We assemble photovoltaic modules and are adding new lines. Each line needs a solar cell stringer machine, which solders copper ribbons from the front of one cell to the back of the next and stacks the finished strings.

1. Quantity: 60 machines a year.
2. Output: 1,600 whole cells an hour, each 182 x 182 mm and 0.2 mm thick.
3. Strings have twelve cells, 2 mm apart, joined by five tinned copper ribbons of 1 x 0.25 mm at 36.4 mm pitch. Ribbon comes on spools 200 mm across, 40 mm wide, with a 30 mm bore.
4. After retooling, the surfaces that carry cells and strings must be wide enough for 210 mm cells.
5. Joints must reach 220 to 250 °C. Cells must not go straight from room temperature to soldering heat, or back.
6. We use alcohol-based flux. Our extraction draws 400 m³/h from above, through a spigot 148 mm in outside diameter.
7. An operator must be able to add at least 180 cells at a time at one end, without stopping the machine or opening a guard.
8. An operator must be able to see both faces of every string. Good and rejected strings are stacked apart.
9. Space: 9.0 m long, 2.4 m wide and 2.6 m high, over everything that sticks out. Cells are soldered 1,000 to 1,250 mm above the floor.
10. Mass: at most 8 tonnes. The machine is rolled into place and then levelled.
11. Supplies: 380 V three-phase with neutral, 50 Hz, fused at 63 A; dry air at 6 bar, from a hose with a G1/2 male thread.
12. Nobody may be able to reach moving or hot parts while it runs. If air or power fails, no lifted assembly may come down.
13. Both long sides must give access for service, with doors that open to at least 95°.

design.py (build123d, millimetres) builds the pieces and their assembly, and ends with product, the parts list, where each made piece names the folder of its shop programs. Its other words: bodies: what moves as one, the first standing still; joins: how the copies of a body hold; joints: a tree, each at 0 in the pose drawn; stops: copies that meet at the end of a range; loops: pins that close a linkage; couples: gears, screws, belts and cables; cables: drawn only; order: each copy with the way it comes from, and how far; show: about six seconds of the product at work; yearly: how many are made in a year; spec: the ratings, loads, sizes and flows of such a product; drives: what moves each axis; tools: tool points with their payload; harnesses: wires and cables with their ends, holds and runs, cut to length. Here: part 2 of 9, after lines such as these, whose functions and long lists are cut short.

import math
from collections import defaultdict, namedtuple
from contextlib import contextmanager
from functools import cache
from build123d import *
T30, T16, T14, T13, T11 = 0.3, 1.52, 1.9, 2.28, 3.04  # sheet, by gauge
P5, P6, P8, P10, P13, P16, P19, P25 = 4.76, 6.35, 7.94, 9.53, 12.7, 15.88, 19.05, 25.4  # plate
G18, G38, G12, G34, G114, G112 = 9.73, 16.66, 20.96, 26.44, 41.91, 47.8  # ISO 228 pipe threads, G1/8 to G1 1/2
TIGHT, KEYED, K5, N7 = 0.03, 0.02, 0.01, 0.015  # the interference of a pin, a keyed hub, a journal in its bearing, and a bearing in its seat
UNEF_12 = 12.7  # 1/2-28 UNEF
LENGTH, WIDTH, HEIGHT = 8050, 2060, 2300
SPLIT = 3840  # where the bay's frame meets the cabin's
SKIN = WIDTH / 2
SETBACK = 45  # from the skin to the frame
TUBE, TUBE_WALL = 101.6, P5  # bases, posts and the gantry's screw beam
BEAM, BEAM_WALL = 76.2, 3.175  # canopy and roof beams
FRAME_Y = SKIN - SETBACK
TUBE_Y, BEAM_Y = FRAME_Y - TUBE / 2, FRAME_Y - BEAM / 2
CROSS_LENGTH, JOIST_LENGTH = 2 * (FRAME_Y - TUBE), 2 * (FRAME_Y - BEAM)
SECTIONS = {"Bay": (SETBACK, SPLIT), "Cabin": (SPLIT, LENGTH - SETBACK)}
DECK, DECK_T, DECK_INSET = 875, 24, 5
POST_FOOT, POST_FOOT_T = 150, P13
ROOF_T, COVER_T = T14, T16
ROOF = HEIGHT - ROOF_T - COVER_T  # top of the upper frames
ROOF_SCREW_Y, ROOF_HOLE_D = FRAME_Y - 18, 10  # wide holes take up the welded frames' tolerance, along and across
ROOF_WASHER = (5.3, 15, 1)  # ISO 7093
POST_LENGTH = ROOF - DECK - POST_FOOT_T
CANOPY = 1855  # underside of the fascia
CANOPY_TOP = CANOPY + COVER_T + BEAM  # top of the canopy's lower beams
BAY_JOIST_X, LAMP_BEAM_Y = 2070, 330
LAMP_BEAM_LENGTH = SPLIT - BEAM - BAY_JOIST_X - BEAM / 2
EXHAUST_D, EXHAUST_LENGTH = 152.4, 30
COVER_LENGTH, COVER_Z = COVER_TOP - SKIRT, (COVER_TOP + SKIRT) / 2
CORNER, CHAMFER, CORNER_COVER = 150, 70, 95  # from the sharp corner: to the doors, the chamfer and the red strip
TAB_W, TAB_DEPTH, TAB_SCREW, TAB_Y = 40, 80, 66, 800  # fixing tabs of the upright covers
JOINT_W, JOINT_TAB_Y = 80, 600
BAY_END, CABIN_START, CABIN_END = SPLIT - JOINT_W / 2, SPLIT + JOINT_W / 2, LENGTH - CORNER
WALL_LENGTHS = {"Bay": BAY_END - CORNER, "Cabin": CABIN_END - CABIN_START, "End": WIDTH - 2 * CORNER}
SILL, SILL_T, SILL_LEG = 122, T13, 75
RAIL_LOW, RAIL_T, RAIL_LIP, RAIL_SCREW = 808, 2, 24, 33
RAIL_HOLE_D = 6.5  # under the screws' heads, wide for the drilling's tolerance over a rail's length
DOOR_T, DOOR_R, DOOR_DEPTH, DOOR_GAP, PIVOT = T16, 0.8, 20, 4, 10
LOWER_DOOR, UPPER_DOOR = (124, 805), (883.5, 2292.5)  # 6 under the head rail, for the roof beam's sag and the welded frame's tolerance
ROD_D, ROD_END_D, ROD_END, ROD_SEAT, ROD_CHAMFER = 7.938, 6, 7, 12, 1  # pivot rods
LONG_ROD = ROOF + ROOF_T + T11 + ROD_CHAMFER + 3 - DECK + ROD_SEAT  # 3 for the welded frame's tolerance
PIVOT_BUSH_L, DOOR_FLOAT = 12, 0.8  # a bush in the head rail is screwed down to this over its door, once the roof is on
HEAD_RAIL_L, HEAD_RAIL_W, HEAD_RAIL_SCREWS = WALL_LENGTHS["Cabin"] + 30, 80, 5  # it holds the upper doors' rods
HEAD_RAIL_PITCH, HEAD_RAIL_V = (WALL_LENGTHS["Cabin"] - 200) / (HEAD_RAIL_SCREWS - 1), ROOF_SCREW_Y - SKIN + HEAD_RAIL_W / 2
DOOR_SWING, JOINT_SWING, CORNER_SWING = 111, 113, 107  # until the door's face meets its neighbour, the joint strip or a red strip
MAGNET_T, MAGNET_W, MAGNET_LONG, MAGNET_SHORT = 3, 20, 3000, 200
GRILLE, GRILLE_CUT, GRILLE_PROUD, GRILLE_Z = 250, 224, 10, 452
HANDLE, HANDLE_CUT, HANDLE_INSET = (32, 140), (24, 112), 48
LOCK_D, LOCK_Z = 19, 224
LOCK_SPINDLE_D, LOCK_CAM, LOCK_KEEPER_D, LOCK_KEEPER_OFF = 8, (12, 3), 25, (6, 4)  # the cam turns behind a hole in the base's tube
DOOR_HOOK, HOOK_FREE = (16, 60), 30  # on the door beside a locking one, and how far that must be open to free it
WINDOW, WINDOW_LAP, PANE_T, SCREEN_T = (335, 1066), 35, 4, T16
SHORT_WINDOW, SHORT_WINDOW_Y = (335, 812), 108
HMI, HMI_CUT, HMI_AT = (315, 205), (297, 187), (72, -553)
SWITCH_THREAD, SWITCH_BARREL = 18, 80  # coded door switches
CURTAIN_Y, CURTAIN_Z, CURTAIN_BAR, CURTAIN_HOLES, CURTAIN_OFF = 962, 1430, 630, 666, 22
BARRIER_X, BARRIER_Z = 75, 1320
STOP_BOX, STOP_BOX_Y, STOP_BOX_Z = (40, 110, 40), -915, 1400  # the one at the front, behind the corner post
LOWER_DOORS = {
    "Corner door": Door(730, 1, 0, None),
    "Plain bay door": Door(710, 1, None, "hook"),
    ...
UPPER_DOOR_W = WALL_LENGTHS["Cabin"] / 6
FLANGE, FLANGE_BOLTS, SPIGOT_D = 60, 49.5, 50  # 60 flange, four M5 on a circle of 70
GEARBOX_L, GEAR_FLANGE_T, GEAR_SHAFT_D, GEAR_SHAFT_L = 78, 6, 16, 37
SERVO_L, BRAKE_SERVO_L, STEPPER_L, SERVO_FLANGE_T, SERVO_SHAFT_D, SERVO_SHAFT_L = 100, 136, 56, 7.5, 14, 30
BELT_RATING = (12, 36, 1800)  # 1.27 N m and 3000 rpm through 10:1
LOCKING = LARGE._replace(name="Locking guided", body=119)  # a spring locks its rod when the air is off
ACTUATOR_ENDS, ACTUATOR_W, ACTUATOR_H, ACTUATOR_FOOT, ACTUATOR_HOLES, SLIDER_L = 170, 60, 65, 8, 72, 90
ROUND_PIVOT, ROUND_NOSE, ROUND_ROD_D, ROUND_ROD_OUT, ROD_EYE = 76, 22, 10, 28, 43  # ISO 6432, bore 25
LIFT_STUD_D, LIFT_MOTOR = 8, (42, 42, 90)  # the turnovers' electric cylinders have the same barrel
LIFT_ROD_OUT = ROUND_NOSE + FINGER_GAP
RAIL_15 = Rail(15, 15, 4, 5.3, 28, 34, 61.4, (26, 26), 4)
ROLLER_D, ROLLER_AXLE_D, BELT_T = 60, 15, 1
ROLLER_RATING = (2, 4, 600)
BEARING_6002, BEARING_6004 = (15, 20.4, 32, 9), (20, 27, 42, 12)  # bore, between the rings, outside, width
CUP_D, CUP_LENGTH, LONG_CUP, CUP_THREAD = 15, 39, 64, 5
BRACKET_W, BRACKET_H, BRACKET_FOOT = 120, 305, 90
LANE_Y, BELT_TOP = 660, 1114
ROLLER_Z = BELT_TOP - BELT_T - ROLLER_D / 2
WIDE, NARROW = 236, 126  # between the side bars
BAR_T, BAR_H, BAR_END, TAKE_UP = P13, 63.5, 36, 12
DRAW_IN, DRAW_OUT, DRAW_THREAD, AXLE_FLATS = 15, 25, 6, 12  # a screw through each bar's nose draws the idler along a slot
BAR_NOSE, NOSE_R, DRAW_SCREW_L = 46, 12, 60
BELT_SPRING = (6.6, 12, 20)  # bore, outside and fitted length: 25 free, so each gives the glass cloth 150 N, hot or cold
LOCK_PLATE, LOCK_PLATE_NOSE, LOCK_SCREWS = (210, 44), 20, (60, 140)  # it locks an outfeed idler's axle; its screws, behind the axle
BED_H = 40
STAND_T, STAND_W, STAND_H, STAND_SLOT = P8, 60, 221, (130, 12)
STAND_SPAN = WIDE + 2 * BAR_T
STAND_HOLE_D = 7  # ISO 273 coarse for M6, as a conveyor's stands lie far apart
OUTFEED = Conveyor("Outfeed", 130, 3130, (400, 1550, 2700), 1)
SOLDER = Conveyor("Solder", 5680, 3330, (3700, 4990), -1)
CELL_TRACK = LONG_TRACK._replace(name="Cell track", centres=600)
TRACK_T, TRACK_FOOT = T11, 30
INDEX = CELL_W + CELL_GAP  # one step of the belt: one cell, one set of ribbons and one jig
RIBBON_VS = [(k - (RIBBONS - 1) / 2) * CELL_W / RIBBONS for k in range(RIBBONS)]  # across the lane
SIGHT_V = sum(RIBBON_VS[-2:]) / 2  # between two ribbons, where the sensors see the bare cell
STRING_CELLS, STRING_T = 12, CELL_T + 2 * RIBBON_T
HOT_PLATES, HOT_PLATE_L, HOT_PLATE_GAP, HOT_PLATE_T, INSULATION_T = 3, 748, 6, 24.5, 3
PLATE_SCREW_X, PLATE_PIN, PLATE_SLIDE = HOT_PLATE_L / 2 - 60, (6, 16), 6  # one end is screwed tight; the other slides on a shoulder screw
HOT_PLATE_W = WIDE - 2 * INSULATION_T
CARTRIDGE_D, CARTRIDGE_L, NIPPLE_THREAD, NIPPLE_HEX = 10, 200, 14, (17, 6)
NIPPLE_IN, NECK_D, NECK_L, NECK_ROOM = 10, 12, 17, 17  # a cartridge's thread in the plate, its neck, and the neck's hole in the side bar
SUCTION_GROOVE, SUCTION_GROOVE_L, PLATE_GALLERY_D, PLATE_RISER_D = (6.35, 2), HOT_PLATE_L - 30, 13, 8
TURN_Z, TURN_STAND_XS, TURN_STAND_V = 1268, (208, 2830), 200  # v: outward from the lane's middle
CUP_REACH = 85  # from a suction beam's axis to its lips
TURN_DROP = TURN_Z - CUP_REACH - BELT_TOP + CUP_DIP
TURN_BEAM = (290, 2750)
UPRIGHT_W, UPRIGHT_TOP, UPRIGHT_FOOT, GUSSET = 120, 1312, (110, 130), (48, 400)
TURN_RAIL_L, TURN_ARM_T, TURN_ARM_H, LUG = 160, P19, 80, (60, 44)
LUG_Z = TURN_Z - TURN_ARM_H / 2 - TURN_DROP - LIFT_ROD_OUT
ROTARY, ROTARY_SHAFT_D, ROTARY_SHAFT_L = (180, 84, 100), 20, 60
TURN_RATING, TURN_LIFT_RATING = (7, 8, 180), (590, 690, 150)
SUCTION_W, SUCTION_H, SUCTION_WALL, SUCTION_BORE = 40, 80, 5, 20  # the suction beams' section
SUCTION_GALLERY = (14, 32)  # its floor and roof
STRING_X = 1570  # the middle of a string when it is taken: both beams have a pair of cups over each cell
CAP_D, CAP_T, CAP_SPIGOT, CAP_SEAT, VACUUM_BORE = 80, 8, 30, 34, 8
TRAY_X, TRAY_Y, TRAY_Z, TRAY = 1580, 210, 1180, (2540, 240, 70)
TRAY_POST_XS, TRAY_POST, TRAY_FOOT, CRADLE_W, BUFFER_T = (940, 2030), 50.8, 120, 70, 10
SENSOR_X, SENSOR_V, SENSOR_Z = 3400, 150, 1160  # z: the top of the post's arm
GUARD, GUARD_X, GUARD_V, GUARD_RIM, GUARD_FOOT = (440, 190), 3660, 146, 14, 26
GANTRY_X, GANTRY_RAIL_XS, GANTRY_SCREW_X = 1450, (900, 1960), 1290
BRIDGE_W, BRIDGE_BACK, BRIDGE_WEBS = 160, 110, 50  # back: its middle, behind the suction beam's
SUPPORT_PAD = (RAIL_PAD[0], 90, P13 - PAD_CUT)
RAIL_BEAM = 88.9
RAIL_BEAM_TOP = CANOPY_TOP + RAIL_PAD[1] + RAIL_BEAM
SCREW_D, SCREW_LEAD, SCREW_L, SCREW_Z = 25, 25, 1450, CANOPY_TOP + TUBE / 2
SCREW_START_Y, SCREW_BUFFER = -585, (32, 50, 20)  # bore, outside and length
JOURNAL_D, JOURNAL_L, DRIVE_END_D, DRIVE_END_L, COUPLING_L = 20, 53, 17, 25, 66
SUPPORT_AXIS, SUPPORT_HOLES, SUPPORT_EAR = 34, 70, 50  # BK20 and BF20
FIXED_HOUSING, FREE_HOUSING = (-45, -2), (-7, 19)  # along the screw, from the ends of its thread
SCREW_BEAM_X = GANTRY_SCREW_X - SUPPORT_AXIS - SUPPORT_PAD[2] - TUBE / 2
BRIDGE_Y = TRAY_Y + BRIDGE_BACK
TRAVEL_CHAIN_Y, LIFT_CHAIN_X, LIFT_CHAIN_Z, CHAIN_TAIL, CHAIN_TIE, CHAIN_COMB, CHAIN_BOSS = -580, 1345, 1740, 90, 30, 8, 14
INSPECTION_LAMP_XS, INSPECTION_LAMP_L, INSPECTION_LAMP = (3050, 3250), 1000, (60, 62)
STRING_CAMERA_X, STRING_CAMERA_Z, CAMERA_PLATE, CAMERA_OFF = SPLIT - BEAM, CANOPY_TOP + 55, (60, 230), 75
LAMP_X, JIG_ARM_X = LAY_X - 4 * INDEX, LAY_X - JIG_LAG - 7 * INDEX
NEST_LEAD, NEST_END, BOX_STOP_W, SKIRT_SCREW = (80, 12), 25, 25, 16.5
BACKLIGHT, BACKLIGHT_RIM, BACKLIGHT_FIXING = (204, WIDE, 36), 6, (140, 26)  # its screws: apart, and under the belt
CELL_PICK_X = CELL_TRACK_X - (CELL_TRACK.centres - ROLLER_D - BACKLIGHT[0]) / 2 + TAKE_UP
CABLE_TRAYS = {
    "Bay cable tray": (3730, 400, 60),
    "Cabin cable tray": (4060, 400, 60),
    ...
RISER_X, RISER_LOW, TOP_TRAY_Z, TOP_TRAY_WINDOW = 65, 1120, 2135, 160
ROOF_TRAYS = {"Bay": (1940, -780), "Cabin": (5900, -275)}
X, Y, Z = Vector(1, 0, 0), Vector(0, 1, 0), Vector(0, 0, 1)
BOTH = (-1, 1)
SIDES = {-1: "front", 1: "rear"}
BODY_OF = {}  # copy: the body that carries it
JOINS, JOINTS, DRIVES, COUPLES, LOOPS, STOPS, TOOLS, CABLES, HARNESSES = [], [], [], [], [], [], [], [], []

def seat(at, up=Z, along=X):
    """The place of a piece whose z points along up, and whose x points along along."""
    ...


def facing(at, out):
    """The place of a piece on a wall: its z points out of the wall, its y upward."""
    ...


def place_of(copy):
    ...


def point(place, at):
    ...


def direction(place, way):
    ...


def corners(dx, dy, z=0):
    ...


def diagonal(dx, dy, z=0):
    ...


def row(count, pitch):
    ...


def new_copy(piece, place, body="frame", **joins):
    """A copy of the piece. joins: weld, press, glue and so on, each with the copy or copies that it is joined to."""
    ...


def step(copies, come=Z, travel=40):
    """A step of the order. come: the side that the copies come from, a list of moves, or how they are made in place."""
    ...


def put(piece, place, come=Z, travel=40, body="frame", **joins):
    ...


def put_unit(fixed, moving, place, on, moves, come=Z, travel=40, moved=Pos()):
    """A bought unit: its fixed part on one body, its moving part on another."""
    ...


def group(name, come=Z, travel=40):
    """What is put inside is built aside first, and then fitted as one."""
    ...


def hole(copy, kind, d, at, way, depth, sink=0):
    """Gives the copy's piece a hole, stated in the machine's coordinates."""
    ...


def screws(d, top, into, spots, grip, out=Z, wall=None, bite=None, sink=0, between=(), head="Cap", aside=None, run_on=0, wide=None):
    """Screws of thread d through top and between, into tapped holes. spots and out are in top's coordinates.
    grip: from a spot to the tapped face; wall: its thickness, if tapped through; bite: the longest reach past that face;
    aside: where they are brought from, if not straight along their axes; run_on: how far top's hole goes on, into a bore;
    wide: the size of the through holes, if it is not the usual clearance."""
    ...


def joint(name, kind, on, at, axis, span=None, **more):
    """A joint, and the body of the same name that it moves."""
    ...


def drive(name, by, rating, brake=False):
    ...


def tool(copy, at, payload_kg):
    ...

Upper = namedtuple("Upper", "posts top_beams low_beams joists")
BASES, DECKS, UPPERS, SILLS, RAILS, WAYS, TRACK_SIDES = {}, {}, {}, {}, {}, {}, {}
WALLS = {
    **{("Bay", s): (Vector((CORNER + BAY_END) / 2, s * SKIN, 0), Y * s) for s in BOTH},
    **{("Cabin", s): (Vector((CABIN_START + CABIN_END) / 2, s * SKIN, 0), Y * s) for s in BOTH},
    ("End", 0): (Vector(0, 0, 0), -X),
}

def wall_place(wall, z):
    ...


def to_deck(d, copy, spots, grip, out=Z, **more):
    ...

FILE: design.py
def lay_upper_frame(name, joist_xs):
    """Posts, and the beams under the roof; over the bay also those of the canopy."""
    x0, x1 = SECTIONS[name]
    levels = [ROOF - BEAM / 2] + [CANOPY_TOP - BEAM / 2] * (name == "Bay")
    posts, sides, ends = {}, {}, {}

    def post(s, k, **joins):
        at = ((x0 + TUBE / 2, x1 - TUBE / 2)[k], s * TUBE_Y, ROOF - POST_LENGTH / 2)
        return put(f"{SIDES[s].capitalize()} corner post" if (name, k) == ("Bay", 0) else "Post", seat(at, Y * s, Z), Y * s, **joins)

    def side_beams(s, **joins):
        return [put(f"{name} beam", seat(((x0 + x1) / 2, s * BEAM_Y, z), Z, X * -s), Y * s, 120, **joins) for z in levels]

    first = post(-1, 0)
    sides[-1] = side_beams(-1, weld=first)
    posts[-1] = [first, post(-1, 1, weld=sides[-1])]
    for k, x in enumerate((x0 + BEAM / 2, x1 - BEAM / 2)):
        ends[k] = [put("End beam", seat((x, 0, z), Z, Y), Y, weld=posts[-1][k]) for z in levels]
    posts[1] = [post(1, k, weld=ends[k]) for k in (0, 1)]
    sides[1] = side_beams(1, weld=posts[1])
    joists = [put("Joist", seat((x, 0, z), Z, Y), Z, 100, weld=[sides[s][k] for s in BOTH]) for k, z in enumerate(levels) for x in joist_xs]
    feet = []
    for s in BOTH:
        for copy in posts[s]:
            at = (place_of(copy).position.X, s * (FRAME_Y - POST_FOOT / 2), DECK)
            feet.append(put("Post foot", seat(at, Z, Y * -s), -Z, weld=copy))
    beams = [{**{s: sides[s][k] for s in BOTH}, 0: ends[0][k], 2: ends[1][k]} for k in range(len(levels))]
    place = Pos(*ROOF_TRAYS[name], ROOF - BEAM - CABLE_TRAYS["Roof cable tray"][2])
    WAYS[name] = put("Roof cable tray", place, [-Z * 10, -X * 4200] if name == "Bay" else -Z, weld=[ends[0][0], joists[0], ends[1][0]] if name == "Bay" else joists)
    if name == "Cabin":
        high, wide, _ = CABLE_TRAYS["Riser cable tray"]
        WAYS["top"] = put("Top cable tray", seat((x0 + wide / 2 + 10, 0, TOP_TRAY_Z), Z, -Y), -X, 150, weld=[posts[s][0] for s in BOTH])
        WAYS["riser"] = put("Riser cable tray", seat((x0 + RISER_X, (wide - CROSS_LENGTH) / 2, RISER_LOW + high / 2), X, Z), Y, weld=posts[-1][0])
    UPPERS[name] = Upper(posts, beams[0], beams[-1], joists)
    return feet


def bolt_down(feet):
    for foot in feet:
        to_deck(10, foot, [(POST_FOOT / 2 - 20, y, POST_FOOT_T) for y in row(2, 60)], POST_FOOT_T, aside=Z * 700)


def lay_canopy():
    """The fascia, stitch-welded to the canopy's beams, and the two beams that carry the inspection lamps."""
    bay = UPPERS["Bay"]
    x = BAY_JOIST_X + (BEAM + LAMP_BEAM_LENGTH) / 2
    beams = [put("Lamp beam", Pos(x, s * LAMP_BEAM_Y, CANOPY_TOP - BEAM / 2), -Z, 100, weld=[bay.joists[-1], bay.low_beams[2]]) for s in BOTH]
    for piece, wall in (("Side fascia", ("Bay", -1)), ("Side fascia", ("Bay", 1)), ("End fascia", ("End", 0))):
        put(piece, wall_place(wall, CANOPY), WALLS[wall][1], weld=[bay.top_beams[wall[1]], bay.low_beams[wall[1]]])
    return beams


# ---- Covers and doors
def lay_corners():
    """At each corner a chamfered cover between two red strips; the end panel shares the far strips' screws."""
    far = []
    for name, k, x, inward in (("Bay", 0, 0, X), ("Cabin", -1, LENGTH, -X)):
        for s in BOTH:
            uprights = {-1: BASES[name].legs[s][k], 1: UPPERS[name].posts[s][k]}
            tip, across = Vector(x, s * SKIN, COVER_Z), Y * -s
            along = inward if inward.cross(across).Z > 0 else across
            cover = put("Corner cover", seat(tip, Z, along), -(inward + across).normalized(), 150)
            reach, face = CORNER_COVER + 22, SETBACK - COVER_T
            screws(5, cover, uprights[-1], [(reach, face, 100 - TAB_Y)], COVER_T, -Y, TUBE_WALL, head="Button")
            screws(5, cover, uprights[1], [(face, reach, TAB_Y + 100)], COVER_T, -X, TUBE_WALL, head="Button")
            for way, out in ((inward, -across), (across, -inward)):
                strip = put("Red strip", seat(tip + way * (SETBACK + TUBE), out, way), out, 100)
                up = round(out.cross(way).Z)
                if out == X:
                    far.append((strip, uprights, s))
                    continue
                for level, upright in uprights.items():
                    screws(5, strip, upright, [(COVER_T, level * up * TAB_Y, -TAB_SCREW)], COVER_T, X, TUBE_WALL, head="Button", aside=out * -100)
    panel = put("End panel", facing((LENGTH, 0, COVER_Z), X), X, 100)
    for strip, uprights, s in far:
        for level, upright in uprights.items():
            spot = (s * (CROSS_LENGTH / 2 - COVER_T - T14), level * TAB_Y, -TAB_SCREW)
            screws(5, panel, upright, [spot], COVER_T + T14, X * -s, TUBE_WALL, bite=7, between=[strip], head="Button", aside=X * -100)
    return panel


def lay_joint_strips():
    for s in BOTH:
        strip = put("Joint strip", facing((SPLIT, s * SKIN, COVER_Z), Y * s), Y * s, 60)
        left, right = ("Bay", "Cabin")[::-s]
        for level, upright in ((-1, BASES[left].legs[s][(s - 1) // 2]), (1, UPPERS[right].posts[s][(s + 1) // 2])):
            screws(5, strip, upright, [(level * (JOINT_W / 2 + 14), level * JOINT_TAB_Y, COVER_T - SETBACK)], COVER_T, wall=TUBE_WALL, head="Button")


def lay_light_curtains():
    """A pair of bars along each side of the bay, and a beam across its end. The far bar's screws also hold the post's cover."""
    for s in BOTH:
        near_post, far_post = UPPERS["Bay"].posts[s]
        cover = put(f"{SIDES[s].capitalize()} post cover", seat((SPLIT - TUBE, s * SKIN, (UPPER_DOOR[0] + CANOPY - 1) / 2), Y * s), Y * s, 120)
        for post, x, way, between in ((near_post, SETBACK + TUBE, X, []), (far_post, SPLIT - TUBE - COVER_T, -X, [cover])):
            bar = put("Light curtain", facing((x, s * CURTAIN_Y, CURTAIN_Z), way), way)
            screws(6, bar, post, [(0, y, 3) for y in row(2, CURTAIN_HOLES)], 3 + COVER_T * len(between), wall=TUBE_WALL, bite=9.5, between=between)
        at = Vector(BARRIER_X, s * CROSS_LENGTH / 2, BARRIER_Z)
        put("End barrier", facing(at, Y * -s), Y * -s)
        hole(near_post, "tapped", SWITCH_THREAD, at, Y * s, TUBE_WALL)
    box = put("Stop box", facing((SETBACK + TUBE, STOP_BOX_Y, STOP_BOX_Z), X), [X * 120, -Y * 300])
    screws(4, box, UPPERS["Bay"].posts[-1][0], [(0, y, STOP_BOX[2]) for y in row(2, STOP_BOX[1] - 24)], STOP_BOX[2], wall=TUBE_WALL, sink=11, aside=Y * 200)


def hang_door(name, piece, place, width, hand, holders, magnet, **more):
    """A door on its pivot rod, with its handle. holders: the copies that the rod turns in, with the holes' sizes."""
    out = direction(place, Z)
    pivot = point(place, (-hand * ((width - DOOR_GAP) / 2 - PIVOT), 0, -PIVOT))
    door = put(piece, place, body=name)
    if piece in LOWER_DOORS:
        put("Pivot rod", Pos(pivot), Z, 750, name, weld=door)
    else:
        put("Long pivot rod", Pos(pivot.X, pivot.Y, DECK - ROD_SEAT), Z, LONG_ROD + 10, name, weld=door)
    put("Door handle", facing(point(place, (hand * ((width - DOOR_GAP) / 2 - HANDLE_INSET), 0, 0)) + Z * handle_drop(piece), out), out, body=name, clamp=door)
    for copy, d, z, depth in holders:
        hole(copy, "seat" if copy in DECKS.values() else "plain", d, (pivot.X, pivot.Y, z), -Z, depth)
    swing = JOINT_SWING if abs(pivot.X - SPLIT) < JOINT_W else DOOR_SWING if 2 * CORNER < pivot.X < LENGTH - 2 * CORNER else CORNER_SWING
    joint(name, "hinge", "frame", pivot, direction(place, Y) * -hand, (0, swing), holds_by=[magnet, door], **more)
    STOPS.append({"joint": name, "at": 0, "between": [door, magnet]})
    return door, pivot


def handle_drop(piece):
    return GRILLE_Z - sum(LOWER_DOOR) / 2 if piece in LOWER_DOORS else 0


def fit_lock(door, place, tube):
    """It stands open, with its cam in the tube's hole; a quarter turn of the key swings the cam down behind the tube's wall."""
    name, out = f"{BODY_OF[door]} lock", direction(place, Z)
    pair = [new_copy("Key lock", place, BODY_OF[door], clamp=door), new_copy("Key lock cam", place, name)]
    step(pair, -out, 60)
    joint(name, "hinge", BODY_OF[door], place.position, -out, (0, 90), holds_by=pair)
    hole(tube, "plain", LOCK_KEEPER_D, point(place, (*LOCK_KEEPER_OFF, -SETBACK)), -out, TUBE_WALL)


def lay_lower_doors():
    """Each run's doors stand on the sill, from left to right as seen from outside; the rail then takes their rods' tops."""
    pairs = [["Corner door"], ["Plain bay door", "Locking bay door"], ["Left wide door", "Right wide door"]]
    runs = {("End", 0): ["Plain end door", "Locking end door"]}
    for s in BOTH:
        runs["Bay", s] = [piece for pair in pairs[::-s] for piece in pair]
        runs["Cabin", s] = ["Vented cabin door", "Locking cabin door"] * 3
    for (name, s), pieces in runs.items():
        wall, out = (name, s), WALLS[name, s][1]
        section = "Cabin" if name == "Cabin" else "Bay"
        shift = s * (WALL_LENGTHS[name] - MAGNET_LONG) / 2 * (name == "Bay")
        tube = BASES[name].tops[s] if s else BASES["Bay"].top_crosses[0]
        place = wall_place(wall, LOWER_DOOR[1] - MAGNET_W) * Pos(shift, 0, -SETBACK)
        magnet = put("Long magnet strip" if s else "Short magnet strip", place, out, 60, glue=tube)
        x, pivots = -WALL_LENGTHS[name] / 2, []
        bodies = [f"{SIDES[s]} {name.lower()} door {k + 1}" if s else f"end door {k + 1}" for k in range(len(pieces))]
        for piece, body, neighbour in zip(pieces, bodies, [*bodies[1:], None]):
            width, hand, grille, lock = LOWER_DOORS[piece]
            first = {"after": {neighbour: HOOK_FREE}} if lock == "hook" else {}
            place = wall_place(wall, sum(LOWER_DOOR) / 2) * Pos(x + width / 2, 0)
            with group(body, [Z * (ROD_END + 1), out * 160]):
                door, pivot = hang_door(body, piece, place, width, hand, [(SILLS[wall], ROD_END_D + 0.3, SILL, SILL_T)], magnet, **first)
                if grille is not None:
                    put("Outlet filter" if s > 0 else "Filter fan", place * Pos(grille, handle_drop(piece)), out, 120, body, snap=door)
                if lock == "key":
                    at = Pos(hand * ((width - DOOR_GAP) / 2 - HANDLE_INSET), LOCK_Z - sum(LOWER_DOOR) / 2)
                    fit_lock(door, place * at, BASES[name].lows[s] if s else BASES["Bay"].low_crosses[0])
            pivots.append(pivot)
            x += width
        rail = RAILS[wall] = put(f"{name} rail", wall_place(wall, DECK), [Z * (ROD_END + 1), out * 80])
        for pivot in pivots:
            hole(rail, "plain", ROD_END_D + 0.3, (pivot.X, pivot.Y, RAIL_LOW), Z, RAIL_T)
        spots = [(x, RAIL_T, -RAIL_SCREW) for x in (row(3, WALL_LENGTHS[name] / 2 - 200) if s else row(2, 1200))]
        screws(5, rail, DECKS[section], spots, RAIL_T, Y, head="Button", wide=RAIL_HOLE_D)


def upper_door_places():
    """The middle of each upper door along one side, and the side of its handle."""
    return [(CABIN_START + (k + 0.5) * UPPER_DOOR_W, hand) for k, hand in enumerate((1, 1, -1, -1, 1, -1))]


def door_switch_spot(x, hand, y):
    """A point on the axis of the switch of the upper door at x."""
    return Vector(x + hand * (UPPER_DOOR_W / 2 - 60), y, ROOF - 50)


def lay_door_switches(s):
    """A coded switch for each upper door, and the magnet strip that they shut against, which it returns."""
    out, beam = Y * s, UPPERS["Cabin"].top_beams[s]
    for x, hand in upper_door_places():
        at = door_switch_spot(x, hand, s * FRAME_Y)
        put("Door switch", facing(at, out), out)
        hole(beam, "tapped", SWITCH_THREAD, at, -out, BEAM_WALL)
    return put("Long magnet strip", wall_place(("Cabin", s), ROOF - MAGNET_W) * Pos(0, 0, -SETBACK), out, glue=beam)


def lay_upper_doors(s, magnet, roof):
    """Six windowed doors on one side of the cabin. A rail then takes their rods' tops in adjustable bushes; its screws also hold the roof."""
    out, pivots = Y * s, []
    pieces = ["Slotted door"] * 4 + ["Panel door" if s < 0 else "Window door", "Window door"]
    for k, (piece, (x, hand)) in enumerate(zip(pieces, upper_door_places())):
        body, place = f"{SIDES[s]} upper door {k + 1}", seat((x, s * SKIN, sum(UPPER_DOOR) / 2), out, X * hand)
        holders = [(RAILS["Cabin", s], 9, DECK + RAIL_T, RAIL_T), (DECKS["Cabin"], 8.2, DECK, ROD_SEAT)]
        with group(body, [Z * (ROD_SEAT + 4), out * 120]):
            door, pivot = hang_door(body, piece.replace("Slotted", "Window"), place, UPPER_DOOR_W, 1, holders, magnet)
            put("Switch magnet", facing(door_switch_spot(x, hand, s * (SKIN - DOOR_T)), -out), -out, 60, body, glue=door)
            if piece == "Slotted door":
                screen = put("Slotted screen", facing(place.position, out) * Pos(0, 0, -DOOR_T - SCREEN_T), -out, 60, body, glue=door)
                put("Red pane", place * Pos(0, 0, -DOOR_T - SCREEN_T - PANE_T), -out, 60, body, glue=screen)
            elif piece == "Window door":
                put("Smoked pane", place * Pos(0, 0, -DOOR_T - PANE_T), -out, 60, body, glue=door)
            else:
                put("Short smoked pane", place * Pos(0, SHORT_WINDOW_Y, -DOOR_T - PANE_T), -out, 60, body, glue=door)
                put("Touch panel", place * Pos(HMI_AT), out, 60, body, clamp=door)
        if k == 0:
            STOPS.append({"joint": body, "at": JOINT_SWING, "between": [door, f"Joint strip-{BOTH.index(s) + 1}"]})
        pivots.append(pivot)
    rail = put("Head rail", seat(((CABIN_START + CABIN_END) / 2, s * (SKIN - HEAD_RAIL_W / 2), ROOF + ROOF_T + T11 / 2), Z * s))
    for pivot in pivots:
        hole(rail, "tapped", UNEF_12, (pivot.X, pivot.Y, ROOF + ROOF_T), Z, T11)
    spots = [(u, HEAD_RAIL_V, s * T11 / 2) for u in row(HEAD_RAIL_SCREWS, HEAD_RAIL_PITCH)]
    for screw in screws(5, rail, UPPERS["Cabin"].top_beams[s], spots, T11 + ROOF_T, Z * s, BEAM_WALL, bite=6, head="Button"):
        hole(roof, "plain", ROOF_HOLE_D, place_of(screw).position - Z * T11, -Z, ROOF_T)
    step([new_copy("Pivot bush", Pos(pivot.X, pivot.Y, UPPER_DOOR[1] + DOOR_FLOAT)) for pivot in pivots])


def lay_roofs():
    """Returns the cabin's roof, which is screwed down with the doors' head rails."""
    (x0, x1), roof = SECTIONS["Bay"], put("Bay roof", Pos(SPLIT, 0, ROOF + COVER_T))
    for k, s in enumerate(BOTH, 1):
        for dx in row(3, (x1 - x0) / 2 - 250):
            at = Vector((x0 + x1) / 2 + dx, s * ROOF_SCREW_Y, HEIGHT)
            for sheet in (roof, f"Side fascia-{k}"):
                hole(sheet, "plain", ROOF_HOLE_D, at, -Z, HEIGHT - ROOF)
            washer, grip = put("Roof washer", Pos(at)), ROOF_WASHER[2] + HEIGHT - ROOF
            screws(5, washer, UPPERS["Bay"].top_beams[s], [(0, 0, ROOF_WASHER[2])], grip, wall=BEAM_WALL, bite=6, head="Button")
    with group("cabin roof", Z, 120):
        roof = put("Cabin roof", Pos(SPLIT, 0, ROOF))
        put("Exhaust collar", Pos(LAMP_X, 0, ROOF - EXHAUST_LENGTH), -Z, weld=roof)
    return roof


# ---- Drives
def fit_gear_motor(place, holder, wall, moves, piece="Gear motor", pattern=corners):
    """Bolts a geared motor to a wall; its shaft goes with the body that it turns."""
    out = direction(place, Z)
    pair = put_unit(f"{piece} case", f"{piece} shaft", place, BODY_OF[holder], moves, -out, GEAR_SHAFT_L + 5)
    hole(holder, "fit", SPIGOT_D, place.position, out, wall)
    for spot in pattern(FLANGE_BOLTS, FLANGE_BOLTS, -GEAR_FLANGE_T):
        screws(5, pair[0], holder, [spot], GEAR_FLANGE_T, -Z, wall, bite=min(wall, 10), aside=direction(place, Y * spot[1]))
    return pair


def reach_of(unit):
    """From a guided cylinder's rear face to its plate's face, with the rod in."""
    return unit.body + unit.gap + unit.plate


def fit_guided(unit, name, holder, face, way, out, wall):
    """A guided cylinder that lies on its side on the holder. face: the middle of its plate's face; way: its stroke."""
    place = seat(Vector(face) - way * reach_of(unit), way, out.cross(way))
    pair = put_unit(f"{unit.name} cylinder", f"{unit.name} plate", place, BODY_OF[holder], name, out)
    joint(name, "slide", BODY_OF[holder], face, way, (0, unit.stroke))
    drive(name, pair, unit.rating, unit == LOCKING)
    spots = [(x, unit.thick / 2, unit.body / 2) for x in row(2, unit.screw_pitch)]
    screws(unit.screw, pair[0], holder, spots, unit.thick, Y, wall, bite=min(wall, 15), sink=unit.screw + 1)
    return pair[1]


def fit_actuator(unit, name, holder, place, slider_x, axis, travel, wall, hole_xs=None):
    """A ball screw actuator, bolted down by its foot. slider_x: where the slider stands, from the middle of its stroke."""
    pair = put_unit(f"{unit.name} actuator", f"{unit.name} slider", place, BODY_OF[holder], name, direction(place, Z), moved=Pos(slider_x, 0))
    hole_xs = hole_xs or row(2, unit.stroke + ACTUATOR_ENDS - 110)
    screws(5, pair[0], holder, [(x, y, ACTUATOR_FOOT) for x in hole_xs for y in row(2, ACTUATOR_HOLES)], ACTUATOR_FOOT, wall=wall)
    joint(name, "slide", BODY_OF[holder], point(place, (slider_x, 0, ACTUATOR_H / 2)), axis, travel)
    drive(name, pair, unit.rating, unit.motor == BRAKE_SERVO_L)
    return pair[1]


def fit_bracket(x, y, out, piece="Angle bracket"):
    """An upright angle bracket on the deck, with its face at x, y."""
    bracket = put(piece, seat((x, y, DECK), Z, out))
    to_deck(8, bracket, [(28 - BRACKET_FOOT, y, P10) for y in row(2, BRACKET_W - 40)], P10)
    return bracket


def fit_bearing(size, place, holder, shaft, come):
    pair = [new_copy(f"Bearing {size} outer", place, BODY_OF[holder], press=holder), new_copy(f"Bearing {size} inner", place, BODY_OF[shaft], press=shaft)]
    step(pair, come)


# ---- Conveyors and tracks
def fit_stand(x, s):
    stand = put("Conveyor stand", Pos(x, s * LANE_Y, DECK))
    to_deck(8, stand, [(0, y, STAND_T) for y in row(2, 170)], STAND_T, bite=19)
    return stand


def stand_screw(stand, side, into, grip, **more):
    """The screw through one leg of a stand, level with the rollers' axes."""
    screws(6, stand, into, [(0, side * (STAND_SPAN / 2 + STAND_T), ROLLER_Z - DECK)], STAND_T + grip, Y * side, wide=STAND_HOLE_D, **more)


def fit_roller(piece, name, at, on, come=Z):
    pair = put_unit(f"{piece} axle", f"{piece} shell", seat(at, Y), on, name, come, 70)
    joint(name, "hinge", on, at, -Y)
    return pair


def fit_belt(piece, at, on, driver, follower, **joins):
    belt = put(piece, Pos(at), "wound", body=on, **joins)
    COUPLES.append({"follows": BODY_OF[follower], "drive": BODY_OF[driver], "between": [follower, driver], "belt": belt})
    return belt


def fit_hot_plates(middle, out, bar):
    """The cooling, soldering and preheating plates, between insulating strips.
    The suction passes through the bar that lies toward out."""
    level = middle + Z * (ROLLER_D - HOT_PLATE_T) / 2
    offset = out * (HOT_PLATE_W + INSULATION_T) / 2
    strips, plates = [put("Insulating strip", seat(level + offset, -out), -out)], []
    for x in row(HOT_PLATES, HOT_PLATE_L + HOT_PLATE_GAP):
        port = level + X * x + out * HOT_PLATE_W / 2
        plates.append(put("Hot plate", seat(level + X * x, Z, out)))
        hole(plates[-1], "gallery", PLATE_GALLERY_D, port, -out, (HOT_PLATE_W + PLATE_GALLERY_D) / 2 + RIBBON_VS[-1])
        hole(strips[0], "plain", PLATE_GALLERY_D, port, out, INSULATION_T)
        hole(bar, "tapped", G38, port + out * INSULATION_T, out, BAR_T)
    strips.append(put("Insulating strip", seat(level - offset, out), -out))
    return plates, strips


def fit_heaters(part, strip, bar, out):
    """Two cartridges screw into a hot plate through wide holes in the side bar, so that they move with the plate as it grows.
    Between them is its hose's elbow."""
    put("Elbow fitting", seat(place_of(part).position + out * STAND_SPAN / 2, out, -Z), out)
    for dx in row(2, HOT_PLATE_L / 2):
        at = place_of(part).position + X * dx + out * HOT_PLATE_W / 2
        put("Cartridge heater", seat(at, out), out, CARTRIDGE_L + 30)
        hole(part, "gallery", CARTRIDGE_D, at, -out, CARTRIDGE_L)
        hole(part, "blind", NIPPLE_THREAD, at, -out, NIPPLE_IN + 3)
        hole(strip, "plain", NECK_ROOM, at, out, INSULATION_T)
        hole(bar, "plain", NECK_ROOM, at + out * INSULATION_T, out, BAR_T)


def hang_hot_plate(part, strips, bar, out):
    """It is screwed tight to the bar that lies toward out; at its other end a shoulder screw slides in a slot of the other bar."""
    middle, way = place_of(part).position, X * out.Y * PLATE_SCREW_X
    screws(5, bar, part, [middle + way + out * STAND_SPAN / 2 - place_of(bar).position], BAR_T + INSULATION_T, out)
    at = middle - way - out * HOT_PLATE_W / 2
    put("Plate shoulder screw", seat(at, -out), -out)
    hole(part, "blind", 5, at, out, 10)
    for e, strip in zip((1, -1), strips):
        hole(strip, "plain", PLATE_PIN[0] + PLATE_SLIDE, middle + (way + out * HOT_PLATE_W / 2) * e, out * e, INSULATION_T)


def fit_take_up(kind, bar, axle):
    """A screw draws one end of the idler's axle toward the bar's nose: both together tension the belt, one alone steers it.
    The solder belt does not stretch, so its screws pull through springs; on the outfeed a plate locks the setting."""
    way, at = X * math.copysign(1, kind.idler_x - kind.drive_x), Vector(kind.idler_x, place_of(bar).position.Y, ROLLER_Z)
    nose, out, sprung = at + way * BAR_NOSE, (at - place_of(axle).position).normalized(), BELT_SPRING[2] * (kind == SOLDER)
    hole(bar, "clear", DRAW_THREAD, nose, -way, BAR_NOSE - DRAW_OUT)
    hole(axle, "tapped", DRAW_THREAD, at + way * ROLLER_AXLE_D / 2, -way, ROLLER_AXLE_D)
    if sprung:
        put("Belt spring", seat(nose, way, Z), way)
    put(f"Hexagon screw M{DRAW_THREAD}x{DRAW_SCREW_L + sprung}", seat(nose + way * sprung, way, Z), way, DRAW_SCREW_L + sprung + 2)
    if not sprung:
        lock = put("Lock plate", seat(at + out * BAR_T / 2, out, -way), out)
        screws(6, lock, bar, [(u, 0, T11) for u in LOCK_SCREWS], T11, wall=BAR_T, head="Button")


def lay_conveyor(kind, s):
    """A lane's belt between two side bars: crowned drive roller, crowned idler in take-up slots, and a bed or hot plates under the belt."""
    name, y, side = f"{SIDES[s]} {kind.name.lower()} belt", s * LANE_Y, s * kind.motor_side
    middle, drive_at = Vector((kind.idler_x + kind.drive_x) / 2, y, ROLLER_Z), Vector(kind.drive_x, y, ROLLER_Z)
    to_motor = Y * side
    stands = [fit_stand(x, s) for x in kind.stand_xs]
    with group(name, Z, 100):
        bars = {side: put(f"{kind.name} motor bar", Pos(middle + to_motor * (WIDE + BAR_T) / 2))}
        motor = fit_gear_motor(seat(drive_at + to_motor * STAND_SPAN / 2, -to_motor, -Z), bars[side], BAR_T, name)
        with group(f"{name} roller", -to_motor):
            roller = put("Drive roller", seat(drive_at, -to_motor, -Z), body=name, press=motor[1])
            lagging = put("Roller lagging", place_of(roller), -to_motor, WIDE + 20, name, glue=roller)
        joint(name, "hinge", "frame", drive_at, -Y)
        drive(name, motor, BELT_RATING)
        axle, shell = fit_roller("Crowned idler", f"{name} idler", (kind.idler_x, y, ROLLER_Z), "frame", -to_motor)
        if kind == OUTFEED:
            bed = put("Outfeed bed", Pos(middle + Z * (ROLLER_D - BED_H) / 2))
        else:
            plates, strips = fit_hot_plates(middle, to_motor, bars[side])
        bars[-side] = put(f"{kind.name} bearing bar", Pos(middle - to_motor * (WIDE + BAR_T) / 2), -to_motor)
        hole(bars[-side], "fit", BEARING_6002[2] - N7, drive_at - to_motor * WIDE / 2, -to_motor, BAR_T)
        fit_bearing(6002, seat(drive_at - to_motor * (WIDE / 2 + 1), -to_motor), bars[-side], roller, -to_motor)
        for bar in bars.values():
            fit_take_up(kind, bar, axle)
        if kind == SOLDER:
            for part in plates:
                hang_hot_plate(part, strips, bars[side], to_motor)
                fit_heaters(part, strips[0], bars[side], to_motor)
        belt = fit_belt(f"{kind.name} belt", middle, "frame", lagging, shell, rests=plates if kind == SOLDER else bed)
    for stand in stands:
        for edge in BOTH:
            if kind == OUTFEED:
                stand_screw(stand, edge, bed, BAR_T, wall=10, between=[bars[edge]])
            else:
                stand_screw(stand, edge, bars[edge], 0, wall=BAR_T)
    return belt


def fit_backlight(sides):
    """It carries the translucent belt under the camera, which sees the cells' edges and cracks against it."""
    top, (apart, under) = Vector(CELL_PICK_X, 0, BELT_TOP - BELT_T), BACKLIGHT_FIXING
    light = put("Backlight", Pos(top))
    for s, side in sides.items():
        screws(5, side, light, [point(place_of(side).inverse(), top + Vector(s * apart / 2, s * (WIDE / 2 + TRACK_T), -under))], TRACK_T, Y)


def lay_track(kind, name, x, floor, shelf=None):
    """A short belt on the centre line: a folded frame, a motor roller at its -x end and an idler, on the deck or a shelf."""
    middle, base = Vector(x, 0, floor + kind.drop), shelf or DECKS["Cabin"]
    on = BODY_OF[base]
    with group(name, Z, 240):
        if kind.width == WIDE:  # too deep for the brake in one piece
            sides = {1: put(f"{kind.name} side", Pos(middle))}
            sides[-1] = put(f"{kind.name} side", seat(middle, Z, -X), -Y, weld=sides[1])
        else:
            sides = dict.fromkeys(BOTH, put(f"{kind.name} frame", Pos(middle), body=on))
        TRACK_SIDES[name] = sides
        if kind == CELL_TRACK:
            fit_backlight(sides)
        motor = fit_roller(f"{kind.rollers} motor roller", name, middle - X * kind.centres / 2, on, -X)
        idler = fit_roller(f"{kind.rollers} idler", f"{name} idler", middle + X * kind.centres / 2, on)
        drive(name, motor, ROLLER_RATING)
        for end, (axle, _) in zip(BOTH, (motor, idler)):
            for side in BOTH:
                back = place_of(sides[side]).inverse()
                at = middle + Vector(end * kind.centres / 2, side * (kind.width / 2 + TRACK_T))
                if end == side == -1:
                    put("Nut M8", seat(at, -Y), -Y, body=on)
                else:
                    screws(8, sides[side], axle, [point(back, at)], TRACK_T, direction(back, Y * side))
        belt = fit_belt(f"{kind.name} belt", middle, on, motor[1], idler[1])
    for side, spot in zip(BOTH, diagonal(kind.centres - 120, kind.width + TRACK_FOOT + 10, TRACK_T - kind.drop)):
        screws(6, sides[side], base, [point(place_of(sides[side]).inverse(), middle + spot)], TRACK_T, wall=P6 if shelf else None)
    return belt


def fit_bridge(piece, track, x, level, apart):
    """A nest, tunnel or stop over a track's belt. It comes off with two screws in each skirt, for the belt to be changed."""
    sides = TRACK_SIDES[track]
    bridge = put(piece, Pos(x, 0, level), body=BODY_OF[sides[1]])
    skirt = (NARROW if sides[1] == sides[-1] else WIDE) / 2 + TRACK_T + T14
    for s, side in sides.items():
        screws(4, bridge, side, [(u, s * skirt, -SKIRT_SCREW) for u in row(2, apart)], T14, Y * s, TRACK_T, bite=5, head="Button")


# ---- Unloading bay
def fit_cups(beam):
    """A holder with two cups for each cell; its hollow screw opens into the beam's gallery."""
    place, cups = place_of(beam), []
    out = direction(place, Z)
    for x in row(STRING_CELLS, INDEX):
        at = point(place, (STRING_X + x - place.position.X, 0, SUCTION_H / 2))
        cups.append(new_copy("Twin suction cup", seat(at, out), BODY_OF[beam]))
        hole(beam, "tapped", CUP_THREAD, at, -out, SUCTION_H / 2 - SUCTION_GALLERY[1])
    step(cups, out, 20)

def fit_turnover_stand(x, s, lift, arm_piece):
    """A welded stand with a rail and an electric cylinder, which lift an arm that reaches over the lane."""
    y, out, arm_x = s * (LANE_Y + TURN_STAND_V), Y * s, x - RAIL_15.top - TURN_ARM_T / 2
    foot = put("Turnover foot", Pos(x + 40, y, DECK))
    upright = put("Turnover upright", Pos(x, y, DECK + P13), weld=foot)
    put("Turnover gusset", Pos(x + P13, y, DECK + P13), weld=[foot, upright])
    lug = put("Cylinder lug", Pos(x - LUG[0] / 2, y, LUG_Z), -X, weld=upright)
    rail_z = UPRIGHT_TOP - 2 - TURN_RAIL_L / 2
    rail = put("Turnover rail", seat((x, y, rail_z), -X, Z), -X)
    screws(4, rail, upright, [(u, 0, RAIL_15.high) for u in row(3, 60)], RAIL_15.high, wall=P13, sink=RAIL_15.sink)
    carriage = put("Turnover rail block", seat((x, y, TURN_Z), -X, Z), Z, 90, lift)
    cylinder = put_unit("Lift cylinder", "Lift cylinder rod", Pos(arm_x, y, LUG_Z), "frame", lift, [-Z * (TURN_DROP + LIFT_ROD_OUT + 22), -X * 80], moved=Pos(0, 0, TURN_DROP))
    hole(lug, "tapped", ROUND_NOSE, (arm_x, y, LUG_Z), Z, P13)
    arm = put(arm_piece, seat((arm_x, s * LANE_Y, TURN_Z), Z, out), body=lift)
    hole(arm, "blind", LIFT_STUD_D, (arm_x, y, TURN_Z - TURN_ARM_H / 2), Z, 19)
    toward = round(direction(place_of(arm), -Y).X)
    spots = [(TURN_STAND_V + u, toward * TURN_ARM_T / 2, z) for u, z, _ in corners(*RAIL_15.holes)]
    screws(4, arm, carriage, spots, TURN_ARM_T, Y * toward, wall=5, bite=4.6, sink=3.5)
    return foot, arm, cylinder


def lay_turnover(s):
    """A suction beam that sinks onto the string, lifts it and turns it over. The cylinders at its ends run in step, by their encoders."""
    lift, turn, out = f"{SIDES[s]} turnover lift", f"{SIDES[s]} turnover", Y * s
    axis = Vector(0, s * LANE_Y, TURN_Z)
    near, far = (axis + X * (x - RAIL_15.top - TURN_ARM_T) for x in TURN_STAND_XS)  # the arms' -x faces
    joint(lift, "slide", "frame", near + out * TURN_STAND_V, Z, (-TURN_DROP, 0))
    joint(turn, "hinge", lift, near, X * s, (0, 180))
    with group(turn, [Z * 20, out * 15, Z * 430]):
        near_foot, arm, cylinder = fit_turnover_stand(TURN_STAND_XS[0], s, lift, "Actuator arm")
        rotary = put_unit("Rotary actuator", "Rotary actuator shaft", seat(near, X, Y), lift, turn, -X, ROTARY_SHAFT_L + 5)
        hole(arm, "plain", 30, near, X, TURN_ARM_T)
        screws(8, arm, rotary[0], [(u, -s * TURN_ARM_T / 2, 0) for u in row(2, 130)], TURN_ARM_T, Y * -s)
        drive(lift, cylinder, TURN_LIFT_RATING, brake=True)
        drive(turn, rotary, TURN_RATING)
        with group(f"{turn} beam", X, 50):
            beam = put("Turnover beam", Pos(axis + X * sum(TURN_BEAM) / 2), body=turn)
            ends = (
                put("Drive journal", seat(axis + X * TURN_BEAM[0], -X, Y), -X, body=turn, press=[beam, rotary[1]]),
                put("Idle journal", seat(axis + X * TURN_BEAM[1], X, out), X, body=turn, press=beam),
            )
            spot, wall = (CAP_SPIGOT / 2 - (TURN_BEAM[1] - TURN_BEAM[0]) / 2, 0, -SUCTION_H / 2), (SUCTION_BORE - VACUUM_BORE) / 2
            screws(5, beam, ends[0], [spot], (SUCTION_H - SUCTION_BORE) / 2 - 0.5, -Z, wall + 2, wall, run_on=2)  # carries the torque
            fit_cups(beam)
        with group(f"{turn} far stand", X, 40):
            far_foot, arm, _ = fit_turnover_stand(TURN_STAND_XS[1], s, lift, "Bearing arm")
        hole(arm, "fit", BEARING_6004[2] - N7, far, X, TURN_ARM_T)
        fit_bearing(6004, seat(far + X * 2, X, Y), arm, ends[1], X)
    for foot in (near_foot, far_foot):
        to_deck(10, foot, [(33, y, P13) for y in row(2, 90)], P13)
    tool(beam, axis + X * sum(TURN_BEAM) / 2 + Z * CUP_REACH, 0.5)


def lay_tray(s):
    """A string tray that lies in the cradles of two welded posts."""
    cradles = []
    for x in TRAY_POST_XS:
        at = Vector(x, s * TRAY_Y, 0)
        with group(f"{SIDES[s]} tray post at {x}"):
            foot = put("Tray post foot", Pos(at + Z * DECK))
            post = put("Tray post", seat(at + Z * (DECK + P10 + TRAY_Z - P5) / 2, Y, Z), weld=foot)
            cradles.append(put("Tray cradle", Pos(at + Z * TRAY_Z), weld=post))
        to_deck(8, foot, diagonal(TRAY_FOOT - 30, TRAY_FOOT - 30, P10), P10)
    tray = put("String tray", Pos(TRAY_X, s * TRAY_Y, TRAY_Z), rests=cradles)
    put("Tray buffer", Pos(TRAY_X - s * (TRAY[0] / 2 - BUFFER_T), s * TRAY_Y, TRAY_Z + T16), travel=80, glue=tray)


def lay_string_sensor(s):
    """It looks down on the string, and finds each gap between two cells during the step that brings it under the string cutter."""
    post = put("Sensor post", seat((SENSOR_X, s * (LANE_Y + SENSOR_V), DECK), Z, Y * -s))
    to_deck(6, post, [(-38, y, P5) for y in row(2, 30)], P5)
    at = Vector(SENSOR_X, s * (LANE_Y + SIGHT_V), SENSOR_Z)
    put("String sensor", Pos(at))
    hole(post, "tapped", SWITCH_THREAD, at, -Z, P5)


def lay_belt_guard(s):
    """A glazed frame keeps fingers from the solder belt's hot return run."""
    place = facing((GUARD_X, s * (LANE_Y + GUARD_V), DECK), Y * s)
    with group(f"{SIDES[s]} belt guard", Z, 10):
        frame = put("Guard frame", place)
        put("Guard pane", place * Pos(0, GUARD[1] / 2, -PANE_T), Y * -s, glue=frame)
    to_deck(5, frame, [(x, T14, GUARD_FOOT - 10) for x in row(2, 120)], T14, Y)


def fit_camera(holder, end):
    """A camera that looks down, at the upper or lower end of its plate."""
    out = direction(place_of(holder), Z)
    camera = put("Camera", seat(point(place_of(holder), (0, end * CAMERA_OFF, P6)), Z, out), out)
    screws(4, holder, camera, [(0, end * CAMERA_OFF + y, 0) for y in row(2, 30)], P6, -Z)


def lay_inspection(beams):
    """Over each lane a camera sees the soldered cells as they step past; a bar light on the side of a beam shines down on them."""
    for beam, x, s in zip(beams, INSPECTION_LAMP_XS, BOTH):
        fit_camera(put("Camera plate", facing((STRING_CAMERA_X, s * LANE_Y, STRING_CAMERA_Z), -X), -X, weld=UPPERS["Bay"].low_beams[2]), 1)
        lamp = put("Inspection lamp", facing((x, s * (LAMP_BEAM_Y + BEAM / 2), CANOPY_TOP - BEAM / 2), Y * s), Y * s)
        screws(5, lamp, beam, [(u, 0, 3) for u in row(2, INSPECTION_LAMP_L - 24)], 3, wall=BEAM_WALL, bite=7, head="Button")


def weld_gantry_beams():
    """Across the canopy: two beams for the rails, and one for the ball screw with the plate for its motor. Their pads and
    that plate are machined in one set-up of the welded canopy. Returns each beam with its pads, and the plate."""
    sides, rail_beams, pads = [UPPERS["Bay"].low_beams[s] for s in BOTH], [], []
    for x in GANTRY_RAIL_XS:
        pad = put("Rail pad", seat((x, 0, CANOPY_TOP), Z, Y), X, 100, weld=sides)
        rail_beams.append((put("Rail beam", seat((x, 0, RAIL_BEAM_TOP - RAIL_BEAM / 2), Z, Y), X, 100, weld=pad), pad))
    beam = put("Screw beam", seat((SCREW_BEAM_X, 0, SCREW_Z), Z, Y), X, 100, weld=sides)
    for kind, y in (("Fixed", sum(FIXED_HOUSING) / 2), ("Free", SCREW_L + sum(FREE_HOUSING) / 2)):
        pads.append(put(f"{kind} support pad", facing((SCREW_BEAM_X + TUBE / 2, SCREW_START_Y + y, SCREW_Z), X), X, weld=beam))
    flange = seat((GANTRY_SCREW_X, SCREW_START_Y - JOURNAL_L - COUPLING_L - 5, SCREW_Z), Y)
    return rail_beams, beam, pads, put("Motor plate", flange, X, 100, weld=beam)


def run_out(beam, bolts, grip, d):
    """Holes in a beam's wall behind its pad, for the tap and the screws' tips. grip: from under their heads to that wall."""
    for place in map(place_of, bolts):
        hole(beam, "plain", d, point(place, -Z * grip), direction(place, -Z), TUBE_WALL)


def fit_gantry_screw(beam, pads, holder):
    """The ball screw, on the side of the middle beam, with its supports, buffers, coupling and servo motor. Returns the nut."""
    shoulder, flange = seat((GANTRY_SCREW_X, SCREW_START_Y, SCREW_Z), Y), place_of(holder)
    nut_z = BRIDGE_Y + BRIDGE_WEBS / 2 - P25 / 2 - SCREW_START_Y
    with group("ball screw", X, 100):
        screw, nut = put_unit("Ball screw", "Ball nut", shoulder, "gantry screw", "gantry travel", moved=Pos(0, 0, nut_z))
        supports = []
        ends = (("Fixed", shoulder, -Y, FIXED_HOUSING[1]), ("Free", shoulder * Pos(0, 0, SCREW_L), Y, FREE_HOUSING[0] - SCREW_BUFFER[2]))
        for kind, place, come, buffer_z in ends:
            supports.append(new_copy(f"{kind} support", place))
            put("Screw buffer", place * Pos(0, 0, buffer_z), come, 110, glue=supports[-1])
            step([supports[-1], new_copy(f"{kind} support bearing", place, "gantry screw", press=screw)], come, 90)
    top = SUPPORT_EAR - SUPPORT_AXIS
    for support, pad, zs in zip(supports, pads, ((-10, -29), (6,))):
        bolts = screws(8, support, pad, [(top, y, z) for y in row(2, SUPPORT_HOLES) for z in zs], SUPPORT_EAR, X, SUPPORT_PAD[2], bite=10, aside=X * 60)
        run_out(beam, bolts, SUPPORT_EAR + SUPPORT_PAD[2], 12)
    coupling = put("Jaw coupling", shoulder * Pos(0, 0, -JOURNAL_L), -Y, 80, "gantry screw", clamp=screw)
    motor = [new_copy("Servo motor case", flange), new_copy("Servo motor shaft", flange, "gantry screw", clamp=coupling)]
    step(motor, -Y)
    hole(holder, "fit", SPIGOT_D, flange.position, Y, P10)
    screws(5, motor[0], holder, corners(FLANGE_BOLTS, FLANGE_BOLTS, -SERVO_FLANGE_T), SERVO_FLANGE_T, -Z, P10, aside=-Y * SERVO_L)
    joint("gantry screw", "hinge", "frame", shoulder.position, -Y)
    COUPLES.append({"follows": "gantry screw", "drive": "gantry travel", "ratio": 360 / SCREW_LEAD, "between": [screw, nut], "unit": True})
    drive("gantry travel", motor, (280, 850, 800))
    return nut


def chain_bosses(kind, side):
    """Where the screws enter a chain's moving end: beside it from inside its loop (side -1), or from outside."""
    return [Vector(kind.moving + CHAIN_BOSS / 2, v, 2 * kind.radius + kind.high * (side > 0)) for v in row(2, kind.wide - side * CHAIN_BOSS)]


def fasten_chain(kind, end, holder, side, wall):
    place = place_of(holder).inverse() * place_of(end)
    screws(4, holder, end, [point(place, at + Z * side * wall) for at in chain_bosses(kind, side)], wall, direction(place, Z * side), CHAIN_COMB)
